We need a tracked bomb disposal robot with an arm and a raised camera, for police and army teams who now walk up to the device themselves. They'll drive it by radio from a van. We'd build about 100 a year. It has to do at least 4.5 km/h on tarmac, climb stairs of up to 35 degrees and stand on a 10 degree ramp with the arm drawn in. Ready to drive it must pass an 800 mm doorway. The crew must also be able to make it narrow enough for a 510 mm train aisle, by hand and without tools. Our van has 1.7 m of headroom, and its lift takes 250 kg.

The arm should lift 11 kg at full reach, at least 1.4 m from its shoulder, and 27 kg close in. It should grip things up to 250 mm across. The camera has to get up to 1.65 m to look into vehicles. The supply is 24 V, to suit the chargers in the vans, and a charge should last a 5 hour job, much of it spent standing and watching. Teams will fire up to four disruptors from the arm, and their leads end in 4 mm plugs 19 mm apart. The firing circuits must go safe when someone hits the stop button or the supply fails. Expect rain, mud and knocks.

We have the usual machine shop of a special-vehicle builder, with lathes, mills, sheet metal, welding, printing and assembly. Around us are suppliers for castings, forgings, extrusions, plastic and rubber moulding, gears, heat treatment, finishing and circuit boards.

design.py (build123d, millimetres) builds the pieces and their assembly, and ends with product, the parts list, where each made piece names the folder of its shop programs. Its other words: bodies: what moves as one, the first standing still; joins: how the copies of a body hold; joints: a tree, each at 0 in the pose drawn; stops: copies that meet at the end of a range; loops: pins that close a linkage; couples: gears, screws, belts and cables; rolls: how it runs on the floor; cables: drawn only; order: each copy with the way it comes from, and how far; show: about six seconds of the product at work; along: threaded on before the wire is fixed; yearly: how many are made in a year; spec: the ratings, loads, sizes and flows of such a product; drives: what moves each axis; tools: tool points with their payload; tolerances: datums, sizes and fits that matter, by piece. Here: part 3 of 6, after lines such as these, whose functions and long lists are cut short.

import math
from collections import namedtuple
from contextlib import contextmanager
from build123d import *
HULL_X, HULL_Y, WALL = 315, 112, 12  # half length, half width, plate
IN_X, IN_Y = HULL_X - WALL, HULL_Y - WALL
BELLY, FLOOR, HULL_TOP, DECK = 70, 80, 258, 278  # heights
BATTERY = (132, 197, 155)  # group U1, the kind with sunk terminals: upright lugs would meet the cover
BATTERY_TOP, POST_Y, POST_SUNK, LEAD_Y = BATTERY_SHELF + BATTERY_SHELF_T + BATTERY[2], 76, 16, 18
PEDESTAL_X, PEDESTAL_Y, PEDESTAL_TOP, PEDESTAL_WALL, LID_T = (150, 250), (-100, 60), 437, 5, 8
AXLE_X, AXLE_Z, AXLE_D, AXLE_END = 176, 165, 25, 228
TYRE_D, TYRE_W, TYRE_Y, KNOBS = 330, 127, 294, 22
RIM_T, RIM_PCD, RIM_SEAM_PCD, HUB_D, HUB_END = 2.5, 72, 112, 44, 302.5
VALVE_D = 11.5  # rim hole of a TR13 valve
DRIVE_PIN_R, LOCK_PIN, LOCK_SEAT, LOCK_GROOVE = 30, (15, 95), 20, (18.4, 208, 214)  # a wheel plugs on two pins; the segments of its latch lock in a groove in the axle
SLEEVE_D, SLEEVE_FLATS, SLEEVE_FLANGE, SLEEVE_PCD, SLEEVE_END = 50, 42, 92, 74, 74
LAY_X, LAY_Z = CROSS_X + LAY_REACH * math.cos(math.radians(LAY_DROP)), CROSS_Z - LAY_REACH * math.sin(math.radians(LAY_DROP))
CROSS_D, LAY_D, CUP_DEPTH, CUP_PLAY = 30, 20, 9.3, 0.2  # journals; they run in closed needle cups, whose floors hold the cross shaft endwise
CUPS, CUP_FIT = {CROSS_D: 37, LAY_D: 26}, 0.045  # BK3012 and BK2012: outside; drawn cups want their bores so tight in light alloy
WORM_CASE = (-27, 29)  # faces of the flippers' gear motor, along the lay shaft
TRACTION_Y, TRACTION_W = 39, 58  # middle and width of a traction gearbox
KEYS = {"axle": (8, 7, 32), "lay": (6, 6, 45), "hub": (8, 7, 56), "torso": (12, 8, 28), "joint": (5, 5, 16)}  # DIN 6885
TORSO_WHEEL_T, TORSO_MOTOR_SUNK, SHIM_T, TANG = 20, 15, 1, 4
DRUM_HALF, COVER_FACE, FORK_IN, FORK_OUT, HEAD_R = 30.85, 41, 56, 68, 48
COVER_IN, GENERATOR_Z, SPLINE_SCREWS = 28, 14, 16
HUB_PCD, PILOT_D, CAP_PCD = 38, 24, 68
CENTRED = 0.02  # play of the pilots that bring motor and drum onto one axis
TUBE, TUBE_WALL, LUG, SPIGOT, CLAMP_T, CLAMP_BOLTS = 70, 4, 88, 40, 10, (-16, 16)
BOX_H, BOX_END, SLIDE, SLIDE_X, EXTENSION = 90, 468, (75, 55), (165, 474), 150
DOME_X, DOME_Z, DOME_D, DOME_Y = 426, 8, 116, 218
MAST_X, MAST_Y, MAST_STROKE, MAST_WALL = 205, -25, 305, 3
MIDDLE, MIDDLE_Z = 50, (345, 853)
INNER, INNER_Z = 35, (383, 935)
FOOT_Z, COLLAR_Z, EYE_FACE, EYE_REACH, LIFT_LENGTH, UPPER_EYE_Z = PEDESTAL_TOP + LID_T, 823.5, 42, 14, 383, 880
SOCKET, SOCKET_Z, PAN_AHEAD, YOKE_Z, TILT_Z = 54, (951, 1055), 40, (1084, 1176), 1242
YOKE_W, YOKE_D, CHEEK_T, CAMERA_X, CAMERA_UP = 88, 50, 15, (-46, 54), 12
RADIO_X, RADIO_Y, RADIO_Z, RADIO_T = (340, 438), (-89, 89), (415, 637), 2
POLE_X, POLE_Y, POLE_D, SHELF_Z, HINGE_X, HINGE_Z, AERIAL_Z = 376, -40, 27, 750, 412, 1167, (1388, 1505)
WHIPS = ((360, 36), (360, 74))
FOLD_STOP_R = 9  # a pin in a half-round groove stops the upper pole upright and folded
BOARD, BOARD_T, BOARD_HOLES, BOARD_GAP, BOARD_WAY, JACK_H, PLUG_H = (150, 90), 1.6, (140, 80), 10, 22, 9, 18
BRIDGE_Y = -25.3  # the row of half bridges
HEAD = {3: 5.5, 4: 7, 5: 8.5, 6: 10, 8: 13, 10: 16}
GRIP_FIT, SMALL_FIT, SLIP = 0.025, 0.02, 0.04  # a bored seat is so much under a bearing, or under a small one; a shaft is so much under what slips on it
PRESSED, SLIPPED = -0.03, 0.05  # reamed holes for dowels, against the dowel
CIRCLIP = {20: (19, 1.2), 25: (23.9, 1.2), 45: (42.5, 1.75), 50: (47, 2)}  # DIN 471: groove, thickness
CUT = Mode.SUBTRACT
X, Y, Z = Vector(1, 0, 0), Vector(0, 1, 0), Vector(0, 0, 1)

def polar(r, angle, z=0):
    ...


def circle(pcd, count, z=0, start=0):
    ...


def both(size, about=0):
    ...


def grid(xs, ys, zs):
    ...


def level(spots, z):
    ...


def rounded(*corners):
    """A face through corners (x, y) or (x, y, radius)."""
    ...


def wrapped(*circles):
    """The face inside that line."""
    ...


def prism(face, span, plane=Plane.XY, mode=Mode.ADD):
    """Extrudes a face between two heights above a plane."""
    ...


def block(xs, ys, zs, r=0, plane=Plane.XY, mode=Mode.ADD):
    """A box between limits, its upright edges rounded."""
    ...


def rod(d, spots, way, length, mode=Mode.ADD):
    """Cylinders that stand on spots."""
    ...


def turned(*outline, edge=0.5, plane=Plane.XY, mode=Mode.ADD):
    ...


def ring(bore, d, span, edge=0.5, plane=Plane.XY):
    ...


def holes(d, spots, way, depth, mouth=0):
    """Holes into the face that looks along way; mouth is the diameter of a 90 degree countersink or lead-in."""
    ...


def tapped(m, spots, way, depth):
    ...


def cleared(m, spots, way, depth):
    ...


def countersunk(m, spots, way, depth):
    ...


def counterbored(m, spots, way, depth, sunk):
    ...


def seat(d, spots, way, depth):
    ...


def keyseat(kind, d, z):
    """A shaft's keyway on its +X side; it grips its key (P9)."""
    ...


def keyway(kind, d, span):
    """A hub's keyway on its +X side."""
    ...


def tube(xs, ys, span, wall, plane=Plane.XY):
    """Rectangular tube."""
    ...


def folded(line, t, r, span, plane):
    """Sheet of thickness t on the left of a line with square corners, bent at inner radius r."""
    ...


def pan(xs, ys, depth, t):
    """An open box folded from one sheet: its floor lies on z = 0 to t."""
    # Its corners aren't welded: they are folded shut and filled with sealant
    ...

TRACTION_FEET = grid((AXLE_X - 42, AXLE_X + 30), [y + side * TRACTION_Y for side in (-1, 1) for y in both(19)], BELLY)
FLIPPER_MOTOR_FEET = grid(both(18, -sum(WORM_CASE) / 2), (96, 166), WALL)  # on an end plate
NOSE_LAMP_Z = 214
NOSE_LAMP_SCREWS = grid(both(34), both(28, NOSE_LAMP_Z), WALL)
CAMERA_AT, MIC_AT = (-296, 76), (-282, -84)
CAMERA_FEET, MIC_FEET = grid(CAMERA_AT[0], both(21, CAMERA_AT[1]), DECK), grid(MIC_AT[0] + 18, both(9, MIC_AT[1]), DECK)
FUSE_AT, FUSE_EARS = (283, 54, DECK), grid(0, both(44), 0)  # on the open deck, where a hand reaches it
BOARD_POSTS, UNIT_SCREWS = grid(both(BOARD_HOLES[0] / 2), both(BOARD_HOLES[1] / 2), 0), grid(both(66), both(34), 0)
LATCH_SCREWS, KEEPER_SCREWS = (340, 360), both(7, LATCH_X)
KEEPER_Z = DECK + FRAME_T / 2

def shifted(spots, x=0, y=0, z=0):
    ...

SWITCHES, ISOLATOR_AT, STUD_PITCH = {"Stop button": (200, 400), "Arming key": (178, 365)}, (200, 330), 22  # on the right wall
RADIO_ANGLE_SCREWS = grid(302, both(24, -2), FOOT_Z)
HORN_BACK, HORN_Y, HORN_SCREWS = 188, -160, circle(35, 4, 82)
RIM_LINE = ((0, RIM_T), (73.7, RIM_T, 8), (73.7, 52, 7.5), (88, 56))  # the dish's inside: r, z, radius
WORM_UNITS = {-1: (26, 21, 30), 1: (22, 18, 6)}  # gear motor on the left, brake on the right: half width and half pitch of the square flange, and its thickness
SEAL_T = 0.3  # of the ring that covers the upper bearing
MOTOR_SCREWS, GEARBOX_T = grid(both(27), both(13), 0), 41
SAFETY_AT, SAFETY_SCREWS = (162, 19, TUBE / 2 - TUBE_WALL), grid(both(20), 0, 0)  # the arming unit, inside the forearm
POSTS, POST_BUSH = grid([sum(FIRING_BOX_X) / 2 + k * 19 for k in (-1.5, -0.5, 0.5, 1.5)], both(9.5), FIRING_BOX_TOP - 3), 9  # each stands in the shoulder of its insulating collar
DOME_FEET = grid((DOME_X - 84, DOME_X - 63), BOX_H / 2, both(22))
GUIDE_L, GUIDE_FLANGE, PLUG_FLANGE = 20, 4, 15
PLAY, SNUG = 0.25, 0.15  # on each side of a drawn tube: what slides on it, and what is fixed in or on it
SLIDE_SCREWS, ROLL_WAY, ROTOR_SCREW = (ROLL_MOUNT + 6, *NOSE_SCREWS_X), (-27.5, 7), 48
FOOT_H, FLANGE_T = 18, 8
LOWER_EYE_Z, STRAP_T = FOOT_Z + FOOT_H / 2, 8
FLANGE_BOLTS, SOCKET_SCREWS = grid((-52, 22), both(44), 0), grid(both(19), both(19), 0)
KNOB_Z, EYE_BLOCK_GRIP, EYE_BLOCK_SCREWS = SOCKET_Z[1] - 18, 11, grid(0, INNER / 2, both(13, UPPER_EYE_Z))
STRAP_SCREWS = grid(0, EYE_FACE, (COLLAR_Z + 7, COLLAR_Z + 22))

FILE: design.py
def make_mast_collar():
    span = (COLLAR_Z, MIDDLE_Z[1])
    with BuildPart() as collar:
        block(both(32), (-EYE_FACE, EYE_FACE - STRAP_T), span, 3)
        block(both(MIDDLE / 2 + SNUG), both(MIDDLE / 2 + SNUG), span, MAST_WALL + SNUG, mode=CUT)
        tapped(6, [(0, -EYE_FACE, LOWER_EYE_Z + LIFT_LENGTH)], -Y, EYE_FACE - MIDDLE / 2)
        tapped(5, shifted(STRAP_SCREWS, y=-STRAP_T), Y, EYE_FACE - STRAP_T - MIDDLE / 2)
        for side in (-1, 1):
            tapped(4, [(side * 32, 0, MIDDLE_Z[1] - GUIDE_L / 2)], X * side, 7)
    return collar.part


def make_lift_strap():  # hangs from the collar; the upper actuator stands on its foot
    low = UPPER_EYE_Z - LIFT_LENGTH
    with BuildPart() as strap:
        block(both(12), (low - 12, MIDDLE_Z[1]), (-EYE_FACE, STRAP_T - EYE_FACE), 4, Plane.XZ)
        countersunk(5, STRAP_SCREWS, Y, STRAP_T)
        tapped(6, [(0, EYE_FACE, low)], Y, STRAP_T)
    return strap.part


def make_eye_block():
    with BuildPart() as bracket:
        block(both(10), both(20, UPPER_EYE_Z), (-EYE_FACE, -INNER / 2), 2, Plane.XZ)
        counterbored(5, shifted(EYE_BLOCK_SCREWS, y=EYE_FACE - INNER / 2), Y, EYE_FACE - INNER / 2, EYE_FACE - INNER / 2 - EYE_BLOCK_GRIP)
        tapped(6, [(0, EYE_FACE, UPPER_EYE_Z)], Y, 14)
    return bracket.part


def make_nut_plate():  # lies inside the inner tube, behind the eye block
    face = INNER / 2 - MAST_WALL
    with BuildPart() as plate:
        block(both(10), both(20, UPPER_EYE_Z), (-face, 6 - face), 2, Plane.XZ)
        tapped(5, shifted(EYE_BLOCK_SCREWS, y=-MAST_WALL), Y, 6)
    return plate.part


def flange_plate(z):
    block((-62, 32), both(54), (z, z + FLANGE_T), 6)
    holes(14, [(0, 0, z + FLANGE_T)], Z, FLANGE_T)


def make_mast_flange():
    top, plug = INNER_Z[1], INNER / 2 - MAST_WALL - SNUG
    with BuildPart() as flange:
        flange_plate(top)
        block(both(plug), both(plug), (top - 22, top), 1)
        holes(14, [(0, 0, top)], Z, 22)
        tapped(6, level(FLANGE_BOLTS, top), -Z, FLANGE_T)
        for side in (-1, 1):
            tapped(4, [(side * plug, 0, top - 12)], X * side, 8)
    return flange.part


def make_socket_plate():
    z = INNER_Z[1] + FLANGE_T
    with BuildPart() as plate:
        flange_plate(z)
        cleared(6, level(FLANGE_BOLTS, z), -Z, FLANGE_T)
        countersunk(5, level(SOCKET_SCREWS, z), -Z, FLANGE_T)
    return plate.part


SOCKET_PLUG = (-SOCKET / 2, 0, SOCKET_Z[0] + 44)
HEAD_PIN = (19, 19, SOCKET_Z[1])  # lets the camera head in one way only, and takes the torque of its pan


def make_head_socket():
    with BuildPart() as socket:
        block(both(SOCKET / 2), both(SOCKET / 2), SOCKET_Z, 3)
        seat(32, [(0, 0, SOCKET_Z[1])], Z, 42)
        holes(20, [(0, 0, SOCKET_Z[0])], -Z, 58)
        tapped(5, level(SOCKET_SCREWS, SOCKET_Z[0]), -Z, 16)
        tapped(8, [(0, -SOCKET / 2, KNOB_Z)], -Y, 12)
        holes(5 + PRESSED, [HEAD_PIN], Z, 9)
        tapped(16, [SOCKET_PLUG], -X, 22)
    return socket.part


PAN_ARM_Z = (YOKE_Z[0] - 14, YOKE_Z[0] - 2)


def make_head_bracket():
    with BuildPart() as bracket:
        block(both(SOCKET / 2), both(SOCKET / 2), (SOCKET_Z[1], PAN_ARM_Z[0]), 3)
        prism(wrapped((-PAN_AHEAD, 0, 17), (-24, -24, 3), (24, -24, 3), (24, 24, 3), (-24, 24, 3)), PAN_ARM_Z)
        rod(31.85, [(0, 0, SOCKET_Z[1])], -Z, 40)
        seat(5.1, [HEAD_PIN], -Z, 9)
        rod(24, [(-PAN_AHEAD, 0, PAN_ARM_Z[1])], Z, YOKE_Z[0] - PAN_ARM_Z[1])
        rod(20 - SLIP, [(-PAN_AHEAD, 0, YOKE_Z[0])], Z, 7.5)  # for the pan bearing
        holes(8 + SLIPPED, [(-PAN_AHEAD, 0, YOKE_Z[0] + 7.5)], Z, YOKE_Z[0] + 7.5 - PAN_ARM_Z[0])
        tapped(5, [(-PAN_AHEAD - 17, 0, sum(PAN_ARM_Z) / 2)], -X, 14)
    return bracket.part


CHEEK_SCREWS, YOKE_LID_SCREWS = grid(both(16), 0, (YOKE_Z[0] + 12, YOKE_Z[1] - 12)), grid(YOKE_D / 2 - 2, both(36), (YOKE_Z[0] + 5, YOKE_Z[1] - 5))
SERVO_X, SERVO_Y, SERVO_H, SERVO_BOSS, DISC_D, DISC_Z = both(19), (-18, 34), 48, 30, 24, 3  # pan and tilt servo, about its output disc
HEAD_MOTOR_SCREWS, DISC_SCREWS = grid(both(10), (21, 30), 0), circle(17, 4, 0, 45)
YOKE_COVER_SCREWS = [(-x, y, z) for x, y, z in YOKE_LID_SCREWS]
YOKE_FLOOR, YOKE_SUNK, TILT_GAP = 17, 6, (YOKE_W - TUBE) / 2 - 0.3
YOKE_FEET = [(x, -y, YOKE_Z[0]) for x, y, _ in HEAD_MOTOR_SCREWS]
STUBS = {"Pan stub": (5, 27), "Tilt stub": (TUBE_WALL - DISC_Z + TILT_GAP, TUBE_WALL - DISC_Z + TILT_GAP + CHEEK_T)}  # flange, and length in all


def make_yoke():
    """About the pan axis, facing -x; the pan servo stands in its window, and a bearing under it carries the head."""
    low, floor = YOKE_Z[0], YOKE_Z[0] + YOKE_FLOOR
    with BuildPart() as yoke:
        block(both(YOKE_W / 2), YOKE_Z, both(YOKE_D / 2 - 2), 1, Plane.YZ)
        block(both(YOKE_W / 2 - 3), (floor, floor + SERVO_H + 8), both(YOKE_D / 2), 6.5, Plane.YZ, CUT)
        seat(36 - GRIP_FIT, [(0, 0, low)], -Z, 8)  # bearing RB2008
        holes(SERVO_BOSS, [(0, 0, low)], -Z, YOKE_FLOOR)
        counterbored(3, YOKE_FEET, -Z, YOKE_FLOOR, YOKE_SUNK)
        tapped(3, YOKE_LID_SCREWS, X, 9)
        tapped(3, YOKE_COVER_SCREWS, -X, 9)
        for side in (-1, 1):
            tapped(4, shifted(CHEEK_SCREWS, y=side * YOKE_W / 2), Y * side, 9)
    return yoke.part


YOKE_WAYS = {(30, YOKE_Z[0] + 32): 6, (30, YOKE_Z[0] + 54): 5}  # y, z: its cable


def make_yoke_cover():
    with BuildPart() as cover:
        block(both(YOKE_W / 2), YOKE_Z, (-YOKE_D / 2, 2 - YOKE_D / 2), 2, Plane.YZ)
        countersunk(3, shifted(YOKE_COVER_SCREWS, -2), -X, 2)
    return cover.part


def make_yoke_lid():
    with BuildPart() as lid:
        block(both(YOKE_W / 2), YOKE_Z, (YOKE_D / 2 - 2, YOKE_D / 2), 2, Plane.YZ)
        cleared(3, YOKE_LID_SCREWS, -X, 2)
        holes(9, [(YOKE_D / 2, *way) for way in YOKE_WAYS], X, 2)
    return lid.part


def servo_stub(flange, length):
    """Is screwed to a servo's disc once the servo is in place; a set screw bears on its flat"""
    with BuildPart() as stub:
        turned((0, 0), (DISC_D, 0), (DISC_D, flange), (8, flange), (8, length), (0, length), edge=0.3)
        block((3, 8), both(8), (length - 13, length), mode=CUT)
        countersunk(3, level(DISC_SCREWS, flange), Z, flange)
    return stub.part


def make_pan_stub():
    return servo_stub(*STUBS["Pan stub"])


def make_tilt_stub():
    return servo_stub(*STUBS["Tilt stub"])


def make_cheek():
    """X fore and aft, Y up, Z outward."""
    half = YOKE_D / 2
    with BuildPart() as cheek:
        prism(rounded((-half, YOKE_Z[0], 2), (half, YOKE_Z[0], 2), (half, TILT_Z + 18, 18), (-half, TILT_Z + 18, 18)), (0, CHEEK_T))
        countersunk(4, [(x, z, CHEEK_T) for x, _, z in CHEEK_SCREWS], Z, CHEEK_T)
        holes(8 + SLIPPED, [(0, TILT_Z, CHEEK_T)], Z, CHEEK_T)
        tapped(5, [(0, TILT_Z + 18, CHEEK_T / 2)], Y, 15)
    return cheek.part


def make_tilt_spacer():
    with BuildPart() as spacer:
        ring(8.2, DISC_D, (0, TILT_GAP), 0.3)
    return spacer.part


CAMERA_PLUG_SCREWS, LAMP_FEET = (CAMERA_X[0] + 5, CAMERA_X[1] - 5), grid((-8, 30), CAMERA_UP + TUBE / 2, 0)


def make_camera_housing():
    """About the tilt axis: X forward, Y up, Z right."""
    with BuildPart() as housing:
        tube(both(TUBE / 2, CAMERA_UP), both(TUBE / 2), CAMERA_X, TUBE_WALL, Plane.YZ)
        holes(SERVO_BOSS, [(0, 0, -TUBE / 2)], -Z, TUBE_WALL)
        countersunk(3, level(HEAD_MOTOR_SCREWS, -TUBE / 2), -Z, TUBE_WALL)
        holes(8.1, [(0, 0, TUBE / 2)], Z, TUBE_WALL)  # turns on a pin in the right cheek
        tapped(4, LAMP_FEET, Y, TUBE_WALL)
        for side in (-1, 1):
            countersunk(3, grid(CAMERA_PLUG_SCREWS, CAMERA_UP, side * TUBE / 2), Z * side, TUBE_WALL)
    return housing.part


def camera_plug():
    """Closes an end of the camera's housing; Z outward."""
    block(both(TUBE / 2), both(TUBE / 2), (0, 4), TUBE_WALL)
    block(both(DRUM_HALF), both(DRUM_HALF), (-10, 0), 1)
    for side in (-1, 1):
        tapped(3, [(0, side * DRUM_HALF, -5)], Y * side, 8)


def make_camera_face():
    with BuildPart() as face:
        camera_plug()
        holes(36, [(0, 0, 4)], Z, 14, 40)
        countersunk(3, grid(both(26), both(26), 4), Z, 14)
    return face.part


CAMERA_WAYS = grid((-15, 20), -21, 4)


def make_camera_back():
    with BuildPart() as back:
        camera_plug()
        holes(9, CAMERA_WAYS, Z, 14)
    return back.part


# ---------------------------------------------------------------- radio and aerial pole

RADIO_SIZE = [b - a for a, b in (RADIO_X, RADIO_Y, RADIO_Z)]
RADIO_MID = [sum(span) / 2 for span in (RADIO_X, RADIO_Y, RADIO_Z)]
RADIO_FEET, RADIO_LID_SCREWS = grid(RADIO_X[0], both(24, -2), (FOOT_Z + 24, FOOT_Z + 46)), both(70, RADIO_MID[2])
RADIO_UNIT_SCREWS = grid(RADIO_X[0], both(66, RADIO_MID[1]), (532, 600))
RADIO_PLUG, COAX_WAY = (388, -40, RADIO_Z[0]), (360, -46)
POLE_FEET, RADIO_PLUG_SCREWS = grid(both(14, POLE_X), POLE_Y + 47, RADIO_Z[1]), grid(RADIO_PLUG[0], both(30, RADIO_PLUG[1]), RADIO_Z[0])
RADIO_PLANE = Plane((RADIO_X[0], 0, 0), x_dir=Y, z_dir=X)


def in_radio(spots):
    return [(y, z, x - RADIO_X[0]) for x, y, z in spots]


def make_radio_angle():
    with BuildPart() as angle:
        prism(rounded((RADIO_X[0] - 60, FOOT_Z), (RADIO_X[0], FOOT_Z), (RADIO_X[0], FOOT_Z + 60), (RADIO_X[0] - 6, FOOT_Z + 60), (RADIO_X[0] - 6, FOOT_Z + 6), (RADIO_X[0] - 60, FOOT_Z + 6)), both(40, 2), Plane.XZ)
        cleared(8, RADIO_ANGLE_SCREWS, -Z, 6)
        tapped(6, RADIO_FEET, X, 6)
    return angle.part


def make_radio_box():
    """X across the robot, Y up, Z to the rear."""
    with BuildPart() as box:
        pan(RADIO_Y, RADIO_Z, RADIO_SIZE[0], RADIO_T)
        cleared(6, in_radio(RADIO_FEET), -Z, RADIO_T)
        cleared(4, in_radio(RADIO_UNIT_SCREWS), -Z, RADIO_T)
        cleared(5, in_radio(POLE_FEET), Y, RADIO_T)
        cleared(10, in_radio(level(WHIPS, RADIO_Z[1])), Y, RADIO_T)
        holes(9, in_radio([(*COAX_WAY, RADIO_Z[1])]), Y, RADIO_T)
        cleared(4, in_radio(RADIO_PLUG_SCREWS), -Y, RADIO_T)
        holes(12.5, in_radio([RADIO_PLUG]), -Y, RADIO_T)
        for y, way in zip(RADIO_Y, (-X, X)):
            holes(4.2, in_radio(grid(RADIO_X[1] - 6, y, RADIO_LID_SCREWS)), way, RADIO_T)  # for clinch nuts
    return box.part


SPINE_T, POLE_BRACKET_T = 4, 6


def make_radio_spine():  # inside the box, it carries the pole's moment down to the angle
    front, top = RADIO_X[0] + RADIO_T, RADIO_Z[1] - RADIO_T
    with BuildPart() as spine:
        folded([(RADIO_X[1] - 26, top), (front, top), (front, FOOT_Z + 10)], SPINE_T, SPINE_T, both(84), Plane.XZ)
        cleared(6, shifted(RADIO_FEET, RADIO_T), -X, SPINE_T)
        cleared(4, shifted(RADIO_UNIT_SCREWS, RADIO_T), -X, SPINE_T)
        cleared(5, level(POLE_FEET, top), Z, SPINE_T)
        cleared(10, level(WHIPS, top), Z, SPINE_T)
        holes(11, [(*COAX_WAY, top)], Z, SPINE_T)
    return spine.part


def make_radio_lid():
    """X across the robot, Y down from its middle, Z forward from its outer face."""
    half = [s / 2 + RADIO_T + 0.2 for s in RADIO_SIZE[1:]]
    with BuildPart() as lid:
        pan(both(half[0]), both(half[1]), 17, RADIO_T)
        for side in (-1, 1):
            cleared(3, grid(side * half[0], both(70), 10.5), X * side, RADIO_T)
    return lid.part


def make_pole_bracket():
    web, t = POLE_Y + 26, POLE_BRACKET_T
    with BuildPart() as bracket:
        folded([(POLE_Y - 26, SHELF_Z - t), (web, SHELF_Z - t), (web, RADIO_Z[1]), (web + 32, RADIO_Z[1])], t, 1.5 * t, both(26, POLE_X), Plane.YZ)
        tapped(5, POLE_FEET, -Z, t)
        cleared(8, [(POLE_X, POLE_Y, SHELF_Z)], Z, t)
    return bracket.part


POLE_SEAT, POLE_SPIGOT = 21.4, 21.48  # reamed, and pressed into it


def make_pole_foot():
    with BuildPart() as foot:
        turned((0, 0), (48, 0), (48, 16, 1), (POLE_SPIGOT, 16), (POLE_SPIGOT, 46, 1), (0, 46))
        tapped(8, [(0, 0, 0)], -Z, 22)
    return foot.part


POLE_SLOTS, POLE_TURN = ((62, 320), (72,)), -125  # for the aerial's lead; they face front left
POLE_SCREWS = (6, 19)


def pole(length, slots, ends, screws=()):
    with BuildPart() as pipe:
        ring(POLE_D - 6, POLE_D, (0, length), 0)
        for z in slots:
            block(both(4), both(20, z), (0, POLE_D), 4, Plane.YZ, CUT)
        for end in ends:
            holes(POLE_SEAT, [(0, 0, length * (end > 0))], Z * end, 33)
        for z in screws:
            cleared(4, [polar(POLE_D / 2, 180 - POLE_TURN, z)], Vector(polar(1, 180 - POLE_TURN)), 4)
    return pipe.part


def make_lower_pole():
    return pole(HINGE_Z - 10 - SHELF_Z - 16, POLE_SLOTS[0], (-1, 1))


def make_upper_pole():
    return pole(AERIAL_Z[0] - HINGE_Z - 32, POLE_SLOTS[1], (-1,), POLE_SCREWS)


def make_pole_head():
    """About the pole, z = 0 at the hinge."""
    reach = HINGE_X - POLE_X
    with BuildPart() as head:
        prism(rounded((-26, -8, 2), (-15, -8, 3.2), (-13, -15, 3), (reach - 21, -15, 5), (reach - 21, -3, 3.2), (reach + 11, -3), (reach + 11, 15, 3), (-13, 15, 3), (-15, 8, 3.2), (-26, 8, 2)), both(10))
        rod(POLE_SPIGOT, [(0, 0, -10)], -Z, 25)
        cleared(8, [(reach, -3, 0)], -Y, 18)
        holes(5 + PRESSED, [(reach - FOLD_STOP_R, -3, 0)], -Y, 12.5)
        tapped(8, [(-26, 0, 0)], -X, 20)
    return head.part


def make_knuckle():
    """About the hinge, Z up; it folds backward, and a knob clamps it against either stop."""
    with BuildPart() as knuckle:
        turned((0, -16), (POLE_D + 5, -16, 5), (POLE_D + 5, 16), (POLE_D, 22), (POLE_D, 32), (POLE_SPIGOT, 32), (POLE_SPIGOT, 57, 1), (0, 57))
        for side in (-1, 1):
            block(both(20), sorted((side * 10, side * 20)), (-16, 16), mode=CUT)
        tapped(8, [(0, 10, 0)], Y, 20)
        with BuildSketch(Plane.XZ.offset(-10)):
            SlotArc(Edge.make_three_point_arc(*(polar(FOLD_STOP_R, a) for a in (180, 270, 360))), 5.1)
        extrude(amount=4, mode=CUT)
        tapped(4, grid(-POLE_SPIGOT / 2, 0, [32 + z for z in POLE_SCREWS]), -X, 9)
    return knuckle.part


def make_bridge_board():  # four H-bridges on an RS-485 bus, lacquered against damp
    with BuildPart() as board:
        block(both(BOARD[0] / 2), both(BOARD[1] / 2), (0, BOARD_T), 3)
        holes(3.2, BOARD_POSTS, -Z, BOARD_T)
        holes(BOARD_WAY, [(0, 0, 0)], -Z, BOARD_T)
    return board.part


# ---------------------------------------------------------------- standard parts

def make_screw(name):
    standard, size = name.split()
    d, length = (float(v) for v in size[1:].split("x"))
    shank, key = ((0, -length), (d, -length, 0.12 * d)), {3: 2.5, 4: 3, 5: 4, 6: 5, 8: 6, 10: 8}[d]
    with BuildPart() as screw:
        if standard == "ISO4762":
            top = d
            turned(*shank, (d, 0), (HEAD[d], 0, 0), (HEAD[d], top, 0.1 * d), (0, top))
        elif standard == "ISO10642":
            top, key = 0, 0.8 * key
            turned(*shank, (d, -0.62 * d), (2.24 * d, 0), (0, 0))
        elif standard == "ISO7380":
            top, key, head = 0.55 * d, 0.8 * key, {3: 5.7, 4: 7.6, 5: 9.5, 6: 10.5, 8: 14}[d]
            turned(*shank, (d, 0), (0, 0), edge=0)
            revolve(Plane.XZ * rounded((0, 0), (head / 2, 0), (head / 2, top, 0.85 * top), (0, top)), Axis.Z)
        elif standard == "ISO4026":
            top, key = 0, d / 2
            turned(*shank, (d, 0, 0), (0, 0))
        else:  # hexagon bolts, ISO 4017 plain and DIN 6921 with a flange
            top, flange = {6: 4, 8: 5.3, 10: 6.4}[d], 1.6 * (standard == "DIN6921")
            turned(*shank, (d, 0), *(((17.9, 0), (17.9, flange)) if flange else ()), (0, flange), edge=0)
            prism(hexagon(HEAD[d]), (0, top + flange))
            return screw.part
        prism(hexagon(key), (top - 0.42 * d, top), mode=CUT)
    return screw.part


def hexagon(across):
    return rounded(*(polar(across / math.sqrt(3), 60 * k)[:2] for k in range(6)))


BEARINGS = {"3202": (15, 35, 15.9), "3205": (25, 52, 20.6), "6005": (25, 47, 12), "6910": (50, 72, 12), "7002": (15, 32, 9), "71900": (10, 22, 6),
            "RB2008": (20, 36, 8), "RB4510": (45, 70, 10)}


def make_inner_ring(code):
    d, outside, width = BEARINGS[code]
    with BuildPart() as race:
        ring(d, d + 0.3 * (outside - d), (0, width), 0.4)
    return race.part


def make_outer_ring(code):
    d, outside, width = BEARINGS[code]
    seal, land = d + 0.3 * (outside - d) + 0.06, outside - 0.3 * (outside - d)
    with BuildPart() as race:
        turned((seal, 0.4, 0), (land, 0.4), (land, 0, 0), (outside, 0), (outside, width), (land, width, 0), (land, width - 0.4), (seal, width - 0.4, 0), edge=0.4)
    return race.part


def make_taper_cone():  # 32008
    with BuildPart() as cone:
        turned((40, 0), (55, 0), (63, 14.5), (58, 19), (40, 19))
    return cone.part


def make_taper_cup():
    with BuildPart() as cup:
        turned((55.06, 0), (68, 0), (68, 14.5), (63.06, 14.5))
    return cup.part


def make_seal_ring():  # in the cone's frame; its lip runs on the cup
    with BuildPart() as seal:
        turned((40.05, 19), (58.4, 19), (65, 14.52), (65.8, 14.52), (58.6, 19 + SEAL_T), (40.05, 19 + SEAL_T), edge=0)
    return seal.part


def make_lock_nut():  # KM8
    with BuildPart() as nut:
        ring(40, 58, (0, 9))
        for k in range(4):
            block((26.5, 30), both(3), (0, 9), 0, Plane.XY.rotated((0, 0, 90 * k)), CUT)
    return nut.part


def make_ring(bore, d, length, edge=0.3):
    with BuildPart() as plain:
        ring(bore, d, (0, length), edge)
    return plain.part


def make_o_ring(bore, cord):
    with BuildPart() as o_ring:
        Torus((bore + cord) / 2, cord / 2)
    return o_ring.part


def make_pin(d, length):
    with BuildPart() as pin:
        turned((0, 0), (d, 0), (d, length), (0, length))
    return pin.part


def make_needle_cup(d):
    """Closed at its outer end; Z outboard from the inner face of the hull's side."""
    with BuildPart() as cup:
        turned((d + 0.02, 0), (CUPS[d], 0), (CUPS[d], WALL, 0.8), (0, WALL), (0, CUP_DEPTH), (d + 0.02, CUP_DEPTH))
    return cup.part


def make_cable_bush(hole, wall):
    with BuildPart() as bush:
        turned((hole - 1.6, -wall - 0.5), (hole + 0.04, -wall - 0.5), (hole + 0.04, 0), (hole + 3, 0), (hole + 3, 1.2), (hole - 1.6, 1.2), edge=0.3)
    return bush.part


def make_grommet(hole, cable_d, length):  # its hole squeezes its wall by 10 to 20%
    d, head = hole + min(0.2 * (hole - cable_d), 1.6), 1.15 * hole + 1.7
    with BuildPart() as grommet:
        turned((cable_d + 0.1, -length), (d, -length), (d, 0), (head, 0), (head, 1.5), (cable_d + 0.1, 1.5), edge=0.3)
    return grommet.part


def make_clinch_nut():
    with BuildPart() as nut:
        turned((3, -1.9), (4.24, -1.9), (4.24, 0), (6.3, 0), (6.3, 1.5), (3, 1.5), edge=0)
    return nut.part


def make_arming_unit():
    with BuildPart() as case:
        block(both(28), both(11), (0, 44), 2)
        tapped(3, SAFETY_SCREWS, -Z, 7)
    return case.part


def make_pivot_bush():
    with BuildPart() as bush:
        turned((SLEEVE_D + 0.04, IN_Y - 1), (SLEEVE_D + 6.04, IN_Y - 1), (SLEEVE_D + 6.04, HULL_Y), (66, HULL_Y), (66, HULL_Y + 3), (SLEEVE_D + 0.04, HULL_Y + 3))
    return bush.part


def make_circlip(d):
    bottom, t = CIRCLIP[d]
    with BuildPart() as clip:
        ring(bottom, bottom + 6 + d / 12, (0, t), 0)
        block((-d, 0), both(2), (0, t), mode=CUT)
    return clip.part


INTERNAL_CIRCLIP_T = 1.5  # ring thickness
INTERNAL_CIRCLIP_LUG = 5.4  # height of the lugs, across the ring
INTERNAL_CIRCLIP_B = 3.4  # ring's width opposite the gap
INTERNAL_CIRCLIP_HOLE = 2.5  # plier holes
INTERNAL_CIRCLIP_GROOVE = 37  # groove diameter
INTERNAL_CIRCLIP_GAP = 6.8  # gap between the lugs, fitted


def make_internal_circlip_ring():
    outer = INTERNAL_CIRCLIP_GROOVE / 2  # it presses on the groove's floor
    reach, across = outer - INTERNAL_CIRCLIP_LUG + INTERNAL_CIRCLIP_HOLE, INTERNAL_CIRCLIP_GAP / 2 + INTERNAL_CIRCLIP_HOLE  # a plier hole from the middle of the ring, and of the gap
    turn = math.asin(across / reach)
    with BuildPart() as ring:
        with BuildSketch() as flat:
            Circle(outer + INTERNAL_CIRCLIP_B)
            with Locations((0, -0.2 * INTERNAL_CIRCLIP_B)):
                Circle(outer - 0.8 * INTERNAL_CIRCLIP_B, mode=Mode.SUBTRACT)  # off centre: the ring thins towards its lugs
            with Locations(Location((0, 0, 0), (0, 0, math.degrees(turn)))):
                with Locations((-INTERNAL_CIRCLIP_GAP / 4, -outer)):
                    Rectangle(2 * INTERNAL_CIRCLIP_HOLE + INTERNAL_CIRCLIP_GAP / 2, 2 * INTERNAL_CIRCLIP_LUG)
            mirror(about=Plane.YZ)
            Circle(outer, mode=Mode.INTERSECT)
            Rectangle(INTERNAL_CIRCLIP_GAP, 2 * outer, align=(Align.CENTER, Align.MAX), mode=Mode.SUBTRACT)
            fillet(flat.vertices(), 0.2 * INTERNAL_CIRCLIP_B)
            with Locations(*[(side * across, -reach * math.cos(turn)) for side in (-1, 1)]):
                Circle(INTERNAL_CIRCLIP_HOLE / 2, mode=Mode.SUBTRACT)  # for the pliers
        extrude(amount=INTERNAL_CIRCLIP_T)
    return ring.part


def make_key(kind):
    """Its underside lies on x = 0."""
    w, h, length = KEYS[kind]
    with BuildPart() as key:
        block(both(w / 2), both(length / 2), (0, h), w / 2, Plane.YZ)
    return key.part


def make_shoulder_screw(length):
    with BuildPart() as screw:
        turned((0, -length - 11), (6, -length - 11), (6, -length), (7.98, -length, 0.2), (7.98, 0), (13, 0, 0), (13, 5.5), (0, 5.5))
        prism(hexagon(4), (2.5, 5.5), mode=CUT)
    return screw.part


def make_cup_screw():  # DIN 921 M4 x 6
    with BuildPart() as screw:
        turned((0, -6), (4, -6), (4, 0), (12, 0, 0), (12, 2.4, 1), (0, 2.4))
        block(both(6), both(0.6), (1.2, 2.4), mode=CUT)
    return screw.part


def make_nut():  # ISO 7040 M6
    with BuildPart() as nut:
        prism(hexagon(10), (0, 5.2))
        ring(6, 9.4, (5.2, 7))
        tapped(6, [(0, 0, 7)], Z, 7)
    return nut.part


def make_plain_nut(m, across, height):
    with BuildPart() as nut:
        prism(hexagon(across), (0, height))
        tapped(m, [(0, 0, height)], Z, height)
    return nut.part


def make_clamping_lever():
    with BuildPart() as lever:
        turned((0, -6), (4, -6), (4, 0), (11, 0), (11, 10), (13, 10), (13, 28), (0, 28))
        prism(rounded((0, 19), (50, 34, 2), (48, 41, 2), (0, 28)), both(4), Plane.XZ)
    return lever.part


def make_standoff(length):
    with BuildPart() as standoff:
        prism(hexagon(5.5), (0, length))
        rod(3, [(0, 0, 0)], -Z, 6)
        tapped(3, [(0, 0, length)], Z, 7)
    return standoff.part


# ---------------------------------------------------------------- wheels

def make_tyre():
    r, half, base = TYRE_D / 2, TYRE_W / 2, TYRE_D / 2 - 8
    (_, _), (bead, _, _), (_, z1, lip), (r2, z2) = RIM_LINE
    side = [(bead + RIM_T - 0.3, z1 - 2.2, lip - RIM_T), (r2 + 1.2, z2 - 2.6), (r2 + 1.2, z2, 1), (112, half + 1, 50), (base - 5, half - 3, 20), (base, 18, 120)]
    knob = rounded((-8, -9), (-2, -7), (2, -7), (8, -9), (4.5, 0), (8, 9), (2, 7), (-2, 7), (-8, 9), (-4.5, 0))
    lug = rounded((-9, -11), (9, -11), (6, 11), (-6, 11))
    with BuildPart() as tyre:
        revolve(Plane.XZ * rounded(*[(p[0], -p[1], *p[2:]) for p in side], *side[::-1]), Axis.Z)
        blocks = []
        for k in range(KNOBS):
            for z, top, lean, shift, face in ((0, r - 0.2, 0, 0, knob), (21, r - 1.5, 5, 0.5, knob), (41, r - 4.5, 12, 0, knob), (57, r - 15.5, 52, 0.5, lug)):
                for way in {1, -1} if z else (1,):
                    at = Rot(0, 0, 360 * (k + shift) / KNOBS) * Pos(top, 0, way * z) * Rot(0, 90 - way * lean, 0) * Rot(0, 0, 90)
                    blocks.append(at * Solid.extrude(face, (0, 0, -13)))
        add(blocks)
    return tyre.part


def make_tyre_valve():
    with BuildPart() as valve:
        turned((0, -2), (VALVE_D, -2), (VALVE_D, 2), (7, 18), (8, 18), (8, 27), (0, 27))
    return valve.part


def make_wheel_latch():
    """A toggle lever on a locking pin; z = 0 bears on the hub. Shut, it wedges three segments out and draws their cones onto the axle's seat through disc springs (63 mm2, 130 MPa); open, it lets them sink, and the wheel pulls off."""
    (d, length), out, top = LOCK_PIN, LOCK_GROOVE[0] / 2 - 0.1, LOCK_GROOVE[2] - HUB_END + 0.1
    segment = rounded((d / 2 - 1, top - 4.5), (out - 1, top - 4.5), (out, top - 3.5), (out, top), (d / 2 - 1, top + out - d / 2 + 1))
    with BuildPart() as latch:
        turned((0, -length), (d - 0.1, -length, 1.5), (d - 0.1, -14), (LOCK_SEAT - 0.6, -14), (LOCK_SEAT + 0.06, -12), (LOCK_SEAT + 0.06, 0), (52, 0), (52, 5), (26, 9), (20, 26), (0, 26))
        add([Rot(0, 0, 120 * k) * Solid.revolve(Plane.XZ * segment, 96, Axis.Z) for k in range(3)])
        block(both(7), (-8, 18), (18, 40), 3)
        block(both(4), (0, 40), (33, 38))
    return latch.part


def make_latch_handle():
    with BuildPart() as handle:
        block(both(9.5), (24, 68), (30, 41), 7)
        block(both(3.9), (0, 40), (33.1, 37.9), mode=CUT)
    return handle.part


# ---------------------------------------------------------------- drives

def make_traction_motor():
    """About the axle, as it lies in the hull: gearbox, motor, brake and encoder"""
    foot, half = FLOOR - AXLE_Z, TRACTION_W / 2
    with BuildPart() as motor:
        prism(rounded((-54, foot), (42, foot), (42, 46, 38), (-54, 46, 38)), both(half), Plane.XZ)
        turned((0, 54), (76, 54), (76, 216, 3), (68, 216), (68, 256, 3), (0, 256), plane=Plane((0, 0, -43), z_dir=-X))
        holes(38.1, [(0, half, 0)], Y, TRACTION_W)
        tapped(8, TRACTION_HOLES, -Z, 16)
    return motor.part


TRACTION_HOLES = [(x - AXLE_X, y - TRACTION_Y, FLOOR - AXLE_Z) for x, y, _ in TRACTION_FEET if y > 0]


def make_hollow_output(bore, d, width, key):
    with BuildPart() as output:
        ring(bore, d, both(width / 2))
        keyway(key, bore, both(width / 2))
    return output.part


FLIPPER_CAN = (LAY_Z - 45, -31)

def make_flipper_motor():
    """In the frame of an end plate. The worm lies 40 under its wheel; motor and brake stand on either side of the hypoid stage at its end"""
    near, far = (-x for x in WORM_CASE[::-1])
    top, back, can = LAY_Z + 41, LAY_X - IN_X - 44, Plane((0, *FLIPPER_CAN), z_dir=X)
    with BuildPart() as motor:
        prism(rounded((FLOOR + 2, back, 8), (top, back, 34), (top, 0, 24), (FLOOR + 2, 0, 4)), (near, far), Plane.YZ)
        turned((0, far), (56, far), (56, IN_Y - 2, 3), (0, IN_Y - 2), plane=can)
        turned((0, near - 45), (36, near - 45, 2), (36, near - 25), (46, near - 25), (46, near), (0, near), plane=can)
        holes(32.1, [(far, LAY_Z, LAY_X - IN_X)], X, far - near)
        tapped(8, level(FLIPPER_MOTOR_FEET, 0), Z, 14)
    return motor.part


def gearmotor(d, length, pilot, shaft, m, pcd):
    """A round gearmotor; its face is z = 0, and its shaft points up."""
    with BuildPart() as motor:
        turned((0, -length), (d - 6, -length), (d - 6, -0.88 * length), (d - 1, -0.88 * length), (d - 1, -0.42 * length), (d, -0.42 * length), (d, 0), (pilot - 0.05, 0), (pilot - 0.05, 2), (shaft + 0.06, 2), (shaft + 0.06, -10), (0, -10))
        tapped(m, circle(pcd, 4, 0, 45), Z, 8)
    return motor.part


def motor_shaft(d, length, tang, tang_length):
    with BuildPart() as shaft:
        turned((0, -9.9), (d, -9.9), (d, length), (0, length), edge=0.3)
        for side in (-1, 1):
            block(both(d), sorted((side * tang / 2, side * d)), (length - tang_length, length), mode=CUT)
    return shaft.part


def make_head_motor():
    """A servo in a box: motor, spur gears, encoder and driver lie side by side. Its face is z = 0"""
    with BuildPart() as servo:
        block(SERVO_X, SERVO_Y, (-SERVO_H, 0), 3)
        rod(SERVO_BOSS - 0.05, [(0, 0, 0)], Z, 2)
        holes(DISC_D + 0.06, [(0, 0, 2)], Z, 10)
        tapped(3, HEAD_MOTOR_SCREWS, Z, 8)
    return servo.part


def make_head_motor_shaft():
    with BuildPart() as disc:
        turned((0, -7.9), (DISC_D, -7.9), (DISC_D, DISC_Z), (0, DISC_Z), edge=0.3)
        tapped(3, level(DISC_SCREWS, DISC_Z), Z, 8)
    return disc.part


def worm_flange(sunk, half, pitch, t):
    """The square flange of a unit on the torso's worm; a nose reaches so far into the housing, and its spigot bears on the worm's bearing."""
    turned((0, -6), (43, -6), (43, sunk), (31.95, sunk), (31.95, sunk + 3), (27, sunk + 3), (27, sunk), (0, sunk))
    block(both(half), both(half), (-t, 0), 4)
    holes(10.06, [(0, 0, sunk)], Z, 10)
    cleared(4, grid(both(pitch), both(pitch), 0), Z, t)


def make_torso_motor():
    """The nose holds its output bearings, the square case a strain wave set of size 14 (50 x 28.5), and the can a flat motor (43 x 27) and its driver."""
    with BuildPart() as motor:
        turned((0, -61), (14, -61), (14, -59), (30, -59), (30, -61), (42, -61, 1), (42, -46), (40, -46), (40, -43), (43, -43), (43, -5), (0, -5))
        holes(4, circle(36, 2, -61, 90), -Z, 1.5)  # screws of its end cap
        worm_flange(TORSO_MOTOR_SUNK, *WORM_UNITS[-1])
    return motor.part


def make_torso_brake():
    with BuildPart() as brake:
        turned((0, -48), (36, -48, 2), (36, -32), (43, -32), (43, -5), (0, -5))
        worm_flange(0, *WORM_UNITS[1])
    return brake.part


def make_joint_motor(offset, reach):
    """Worm gearbox, motor and brake; z = 0 lies on the right plate, and its spigot shares that plate's bore with the trunnion."""
    near, far, can = -math.copysign(24, offset), offset + math.copysign(22, offset), Plane((0, offset, 23.5), x_dir=Y, z_dir=-X)
    with BuildPart() as motor:
        prism(rounded((-33, near, 6), (33, near, 6), (33, far, 22), (-33, far, 4)), (0, GEARBOX_T))
        turned((0, 33), (36, 33), (36, 44), (46, 44, 2), (46, reach - 28), (42, reach - 28), (42, reach - 23), (0, reach - 23), plane=can)
        block(both(22), both(22), (reach - 24, reach), 12, can)
        rod(38, [(0, 0, GEARBOX_T)], Z, 3)
        turned((0, -5), (PILOT_D - CENTRED, -5), (PILOT_D - CENTRED, 0, 0), (0, 0))
        holes(16.06, [(0, 0, -5)], -Z, 35)
        cleared(5, MOTOR_SCREWS, -Z, GEARBOX_T)
    return motor.part


def make_joint_motor_shaft():
    """In the joint's frame."""
    z = GENERATOR_Z
    with BuildPart() as shaft:
        turned((0, z + 0.2), (13.99, z + 0.2), (13.99, z + 20.2), (16, z + 20.2), (16, FORK_OUT + 29.9), (0, FORK_OUT + 29.9))
        tapped(6, [(0, 0, z + 0.2)], -Z, 13)
        keyseat("joint", 14, z + 10)
    return shaft.part


def make_circular_spline(size):
    with BuildPart() as spline:
        ring(size.cup + 1.44, size.spline, (size.spline_z, COVER_IN), 1)
        cleared(size.screw, circle(size.pcd, SPLINE_SCREWS, size.spline_z), -Z, COVER_IN - size.spline_z)
    return spline.part


def make_flexspline(size):
    z, d, boss = size.cup_z, size.cup, size.boss
    with BuildPart() as cup:
        turned((size.bore, z), (boss, z), (boss, z + 0.5), (d - 7, z + 0.5), (d - 0.3, z + 3.9), (d - 0.3, size.spline_z - 1), (d + 0.7, size.spline_z), (d + 0.7, COVER_IN), (d - 2.2, COVER_IN),
               (d - 2.2, z + 4.4), (d - 8, z + 1.5), (boss, z + 1.5), (boss, z + size.boss_t), (size.bore, z + size.boss_t), edge=0)
        cleared(size.cup_screw, circle(size.cup_pcd, 8, z, 22.5), -Z, size.boss_t)
    return cup.part


def make_wave_generator(size):
    z, d = GENERATOR_Z, size.cup
    with BuildPart() as plug:
        turned((14, z), (d - 2.3, z), (d - 2.3, z + 13.7), (d - 9, z + 13.7), (d - 9, z + 8), (d - 18, z + 8), (d - 18, z + 13.7), (31.4, z + 13.7), (31.4, z + 20.2), (14, z + 20.2))
        keyway("joint", 14, (z, z + 21))
    return plug.part


def make_joint_encoder():  # in the cap's frame
    with BuildPart() as encoder:
        turned((0, 20), (14, 20), (14, 25), (32, 25), (32, 28), (0, 28))
        cleared(3, grid(0, both(12), 28), Z, 3)
    return encoder.part


def make_actuator(length, stroke):
    """Z along the stroke from the rear eye; the eyes bear on the face x = -EYE_REACH."""
    start = length - 42 - stroke
    with BuildPart() as case:
        rod(16, [(-EYE_REACH, 0, 0)], X, 20)
        block((-8, 6), both(6), (0, 10))
        block((-12, 16), both(15), (10, 48), 3)
        turned((0, 15), (30, 15), (30, 22), (36, 22, 1), (36, 75, 3), (0, 75), plane=Plane((6, 0, 30), z_dir=Y))
        rod(23, [(0, 0, 48)], Z, length - 72)
        rod(19.1, [(0, 0, start)], Z, stroke + 10, CUT)
        rod(16.1, [(0, 0, start)], Z, length, CUT)
        counterbored(6, [(6, 0, 0)], X, 20, 2)
    return case.part


def make_actuator_rod(length, stroke):
    start = length - 42 - stroke
    with BuildPart() as ram:
        turned((0, start), (19, start), (19, start + 10), (16, start + 10), (16, length - 22), (20, length - 22), (20, length - 10), (11, length - 10), (11, length), (0, length), edge=0)
        rod(16, [(-EYE_REACH, 0, length)], X, 20)
        counterbored(6, [(6, 0, length)], X, 20, 2)
    return ram.part


def make_slip_ring():  # in the roll mount's frame
    with BuildPart() as stator:
        ring(28.1, 42, (12, 42))
        prism(wrapped((18, 0, 3.5), (27, 0, 4.5)), (12, 15))
        cleared(3, [(27, 0, 15)], Z, 3)
    return stator.part


def make_slip_ring_rotor():
    with BuildPart() as rotor:
        ring(20, 28, (14, 54), 0.3)
        tapped(3, [(0, -14, ROTOR_SCREW)], -Y, 5)
    return rotor.part


# ---------------------------------------------------------------- cameras, lamps, sound

DOME_FOOT, DOME_PLUG, DOME_SKIRT, DOME_SLOT = BOX_H / 2, BOX_H / 2 + 23, BOX_H / 2 + 52, 36


def make_dome_base():
    """Z up, from the middle of the wrist box."""
    with BuildPart() as base:
        block((-91, 36), both(29, DOME_Z), (DOME_FOOT, DOME_FOOT + 4), 5)
        turned((0, DOME_FOOT + 3), (64, DOME_FOOT + 3), (64, DOME_FOOT + 22), (84, DOME_FOOT + 22), (84, DOME_SKIRT - 0.1), (40.1, DOME_SKIRT - 0.1), (40.1, DOME_SKIRT - 15), (0, DOME_SKIRT - 15))
        block((-56, 0), both(15, DOME_Z), (DOME_FOOT + 3, DOME_SKIRT - 16), 4)
        turned((0, 0), (22, 0), (22, 14), (26, 14), (26, 26, 2), (0, 26), plane=Plane((-56, DOME_Z, DOME_PLUG), z_dir=-X))
        cleared(4, DOME_HOLES, Z, 4)
    return base.part


DOME_HOLES = [(x - DOME_X, DOME_Z - z, DOME_FOOT + 4) for x, _, z in DOME_FEET]


def make_dome_yoke():
    r = DOME_D / 2
    with BuildPart() as yoke:
        revolve(Plane.XZ * rounded((0, DOME_SKIRT - 14.9), (20, DOME_SKIRT - 14.9), (20, DOME_SKIRT), (r, DOME_SKIRT, 2), (r, DOME_Y + r, r - 0.5), (0, DOME_Y + r)), Axis.Z)
        rod(DOME_D - 16, [(0, -DOME_SLOT, DOME_Y)], Y, 2 * DOME_SLOT, CUT)
        add(Pos(0, 0, DOME_Y) * Solid.make_sphere(r + 1) & Solid.make_box(2 * DOME_D, 2 * DOME_SLOT, 2 * DOME_D, Plane((-DOME_D, -DOME_SLOT, DOME_Y - DOME_D))), mode=CUT)
        block(both(r + 2), both(DOME_SLOT), (DOME_Y - 10, DOME_Y + r + 2), mode=CUT)
        prism(rounded((r + 2, DOME_SKIRT + 8), (r + 2, DOME_Y), (20, DOME_Y), (44, DOME_SKIRT + 8)), both(DOME_SLOT), Plane.XZ, CUT)
        for side in (-1, 1):
            add(Pos(0, side * (r - 7), DOME_Y) * Solid.make_sphere(14))
            for x, z in [(x, DOME_SKIRT + h) for x in (-32, 32) for h in (28, 62, 96, 120)] + [(x, DOME_SKIRT + 8) for x in (-14, 14)]:
                holes(5, [(x, side * r, z)], Y * side, r - math.sqrt(r * r - x * x) + 3)
        rod(12.1, [(0, -DOME_SLOT - 6, DOME_Y)], Y, 2 * DOME_SLOT + 12, CUT)
    return yoke.part


def make_dome_ball():
    r = DOME_D / 2
    with BuildPart() as ball:
        add(Solid.make_sphere(r, Plane.XZ))
        for side in (-1, 1):
            block(both(r), sorted((side * (DOME_SLOT - 0.1), side * r)), both(r), mode=CUT)
        rod(12, [(0, -DOME_SLOT - 5.9, 0)], Y, 2 * DOME_SLOT + 11.8)
        holes(32, [(r, 0, -10)], X, 10)
        holes(15, [(r, -19, 38), (r, 0, 42), (r, 19, 38)], X, 30)  # lamps
        holes(8, grid(r, both(29), 28), X, 24)
    return ball.part


def make_lens(d, t):
    with BuildPart() as lens:
        rod(d, [(0, 0, 0)], Z, t)
    return lens.part


def make_zoom_camera():  # in the frame of the camera's face
    with BuildPart() as camera:
        block(both(30), both(30), (-18, -10), 3)
        block(both(22), both(22), (-34, -18), 2)
        turned((0, -10), (35.5, -10), (35.5, 0), (0, 0))
        tapped(3, grid(both(26), both(26), -10), Z, 8)
    return camera.part


def make_mast_lamp():
    """In the camera housing's frame."""
    top = CAMERA_UP + TUBE / 2
    with BuildPart() as lamp:
        block((-14, 36), both(8), (-top - 4, -top), 3, Plane.XZ)
        block((2, 20), (top, top + 10), both(8))
        turned((0, 2), (34, 2), (50, 16), (50, 58, 1), (46, 58), (46, 56), (0, 56), plane=Plane((0, top + 32, 0), x_dir=Y, z_dir=X))
        holes(17, [(56, top + 32 + y, z) for y, z, _ in circle(24, 3)], X, 3)
        cleared(4, LAMP_FEET, -Y, 4)
        holes(9, shifted(LAMP_FEET[1:], y=60), Y, 56)
    return lamp.part


def make_driving_camera():
    x, y = CAMERA_AT
    with BuildPart() as camera:
        block(both(16, x), both(15, y), (DECK, DECK + 46), 2)
        block(both(8, x), both(26, y), (DECK, DECK + 4), 2)
        turned((0, 0), (24, 0), (24, 9), (16, 9), (16, 6), (0, 6), plane=Plane((x - 16, y, DECK + 28), z_dir=-X))
        cleared(4, CAMERA_FEET, -Z, 4)
    return camera.part


def make_nose_lamp():  # in the front plate's frame
    with BuildPart() as lamp:
        block(both(41), both(35, NOSE_LAMP_Z), (WALL, WALL + 4), 6)
        block(both(27), both(25, NOSE_LAMP_Z), (WALL, WALL + 14), 6)
        block(both(21), both(19, NOSE_LAMP_Z), (WALL + 10, WALL + 14), 4, mode=CUT)
        cleared(5, NOSE_LAMP_SCREWS, -Z, 4)
    return lamp.part


def make_microphone():
    with BuildPart() as microphone:
        turned((0, -11), (12, -11), (12, 0), (24, 0), (24, 12), (0, 12))
        revolve(Plane.XZ * rounded((0, 10), (23, 10, 12), (23, 64, 22), (0, 64)), Axis.Z)
    return microphone.part


def make_horn():
    with BuildPart() as horn:
        block(both(32), both(32), (0, 18), 12)
        block(both(43), both(43), (18, 88), 16)
        for z in range(58, 83, 6):  # ribs
            block(both(43.8), both(43.8), (z, z + 3), 16.8)
        block(both(38), both(38), (64, 88), 13, mode=CUT)
        turned((0, 60), (52, 60), (44, 82), (24, 82), (14, 88), (0, 88))
        tapped(3, HORN_SCREWS, Z, 8)
        tapped(5, grid(both(18), 0, 0), -Z, 12)
    return horn.part


# ---------------------------------------------------------------- electrics and fittings

def make_battery():
    with BuildPart() as battery:
        block(both(BATTERY[0] / 2), both(BATTERY[1] / 2), (0, BATTERY[2]), 4)
        for side in (-1, 1):
            block(both(26), sorted((side * 58, side * 100)), (BATTERY[2] - POST_SUNK, BATTERY[2]), mode=CUT)
            rod(14, [(0, side * POST_Y, BATTERY[2] - POST_SUNK)], Z, 12)
    return battery.part


def make_terminal_fuse():
    """Clamps on a battery's post and covers it; z = 0 is the foot of the post"""
    with BuildPart() as fuse:
        block((-25, 11), both(11), (0, 13), 3)
        holes(14, [(0, 0, 0)], -Z, 12)
    return fuse.part


def make_unit(length, width, height, screws, ear=3):
    """A cased electrical unit on a flange"""
    reach = max(p[0] for p in screws)
    with BuildPart() as unit:
        block(both(reach + 4.5), both(width / 2), (0, ear), 2)
        block(both(length / 2), both(width / 2), (0, height), 2)
        cleared(4, screws, -Z, ear)
    return unit.part


def make_gap_pad():  # leads the heat of the hull's half bridges into the board shelf; in the board's frame, as squeezed
    with BuildPart() as pad:
        block(both(56), both(7, BRIDGE_Y), (0, BOARD_GAP))
    return pad.part


def make_fuse_block():  # its lid unclips
    with BuildPart() as fuses:
        block(both(19), both(FUSE_EARS[1][1] + 5), (0, 3), 4)
        block(both(19), both(36), (0, 18), 4)
        block(both(21), both(38), (18, 32), 6)
        cleared(4, FUSE_EARS, -Z, 3)
    return fuses.part


def make_radio_unit():
    with BuildPart() as radio:
        block(both(74), both(42), (0, 40), 4)
        tapped(4, UNIT_SCREWS, -Z, 10)
    return radio.part


def make_panel_switch(head):
    """A 22 mm switch; the panel lies under z = 0"""
    with BuildPart() as switch:
        turned((0, -36), (22, -36), (22, 0), (30, 0), (30, 8), (18, 8), (18, 14), (head, 14), (head, 26, 4), (0, 26))
    return switch.part


def make_isolator():
    """Goes through the wall from inside; the leads' lugs lie between the nuts on its two studs"""
    back, studs = -PEDESTAL_WALL - 26, grid(both(STUD_PITCH / 2), 0, 0)
    with BuildPart() as switch:
        turned((0, back), (48, back, 2), (48, -PEDESTAL_WALL), (22, -PEDESTAL_WALL), (22, 12), (10, 12), (10, 0), (0, 0))
        rod(8, level(studs, back), -Z, 17)
        for x, y, _ in studs:
            for z in (back - 4, back - 14):
                prism(Pos(x, y) * hexagon(13), (z, z + 4))
    return switch.part


def make_isolator_key():
    with BuildPart() as key:
        turned((0, 0), (10.04, 0), (10.04, 12), (18, 12), (18, 22), (0, 22))
        block(both(20), both(4), (18, 34), 3)
    return key.part


def make_plug(elbow):
    """A sealed socket, M16, with its keyed plug in it; an elbow leads the cable off toward +X."""
    with BuildPart() as plug:
        turned((0, -4), (16, -4), (16, 0), (21, 0), (21, 22 if elbow else 26, 2), (0, 22 if elbow else 26))
        prism(hexagon(22), (0, 5))
        if elbow:
            turned((0, 0), (17, 0), (17, 16), (21, 16), (21, 28, 1.5), (0, 28), plane=Plane((0, 0, 12), z_dir=X))
    return plug.part


LINE_PLUG_L = 50


def make_line_plug():
    """Plug and socket, mated, in the run of a lead."""
    with BuildPart() as plug:
        turned((0, 0), (7, 0), (12, 8), (12, 18), (14, 18), (14, 32), (12, 32), (12, LINE_PLUG_L - 8), (7, LINE_PLUG_L), (0, LINE_PLUG_L))
    return plug.part


def make_tool_socket():
    with BuildPart() as strip:
        block(both(31), both(9), (0, 2), 2)
        for x in (-15, 0, 15):
            block(both(7, x), both(9), (0, 22), 2)
        cleared(3, grid(both(26), 0, 0), -Z, 2)
    return strip.part


def make_binding_post():
    with BuildPart() as post_:
        turned((0, -12), (6, -12), (6, -2.8), (POST_BUSH, -2.8), (POST_BUSH, 0), (12, 0), (12, 5), (9, 5), (9, 8), (11, 8), (10, 20), (4, 20), (4, 10), (0, 10))
    return post_.part


def make_radio_plug():
    with BuildPart() as plug:
        block(both(36), both(45), (0, 36), 3)
        tapped(4, grid(0, both(30), 0), -Z, 10)
    return plug.part


def make_cover_latch():
    """X along the hull, Y up, Z outward from the cover's side."""
    low, top = LATCH_SCREWS
    with BuildPart() as latch:
        block(both(9), (low - 8, top + 8), (0, 2), 2)
        prism(rounded((top + 8, 1), (top + 4, 13, 3), (low - 16, 15), (low - 16, 10), (low - 8, 1)), both(11), Plane.YZ)
        block(both(6.5), (KEEPER_Z + 3, low - 10), (11, 14))
        block(both(6.5), (KEEPER_Z + 3, KEEPER_Z + 6), (6.2, 14))
        counterbored(3, grid(0, LATCH_SCREWS, 16), Z, 16, 14)
    return latch.part


def make_keeper():
    z = 2
    with BuildPart() as keeper:
        block(both(13), (KEEPER_Z - 6, KEEPER_Z + 9), (z, z + 2), 2)
        block(both(5), (KEEPER_Z + 6, KEEPER_Z + 9), (z, 10.9))
        cleared(4, grid(both(7), KEEPER_Z, z), -Z, 2)
    return keeper.part


def make_star_knob(stud):
    with BuildPart() as knob:
        turned((0, -stud), (8, -stud), (8, 3), (16, 3), (16, 12), (38, 14), (38, 25, 3), (0, 25))
        rod(12, circle(45, 6, 10), Z, 16, CUT)
    return knob.part


def make_wing_screw():
    with BuildPart() as screw:
        turned((0, -18), (8, -18), (8, 0), (16, 0), (14, 16), (0, 16))
        block(both(8, 6), both(4), (10, 46), 3)
    return screw.part


def make_whip_base(d):
    """Its hollow stud is earthed to the box; the whip's feed runs through it, insulated, to a coaxial socket."""
    with BuildPart() as base:
        turned((0, -17), (6.4, -17), (6.4, -13), (10, -13), (10, 0), (d, 0), (d, 32, 2), (9, 32), (7, 52), (0, 52))
        holes(2.5, [(0, 0, 52)], Z, 12)
    return base.part


def make_whip(coil):
    with BuildPart() as whip:
        turned((0, 40), (2.5, 40), *(((2.5, 345), (11, 355), (11, 400), (2.5, 410)) if coil else ()), (2.5, 750), (0, 750), edge=0)
    return whip.part


def make_aerial():
    length = AERIAL_Z[1] - AERIAL_Z[0]
    with BuildPart() as aerial:
        turned((0, -16), (POLE_D - 6.3, -16), (POLE_D - 6.3, 0), (POLE_D - 2, 0), (POLE_D - 2, 3), (13, 3), (13, 22), (17, 22), (17, length, 4), (0, length))
    return aerial.part


GUARD_D, GUARD_Z = 22, (48, 322)
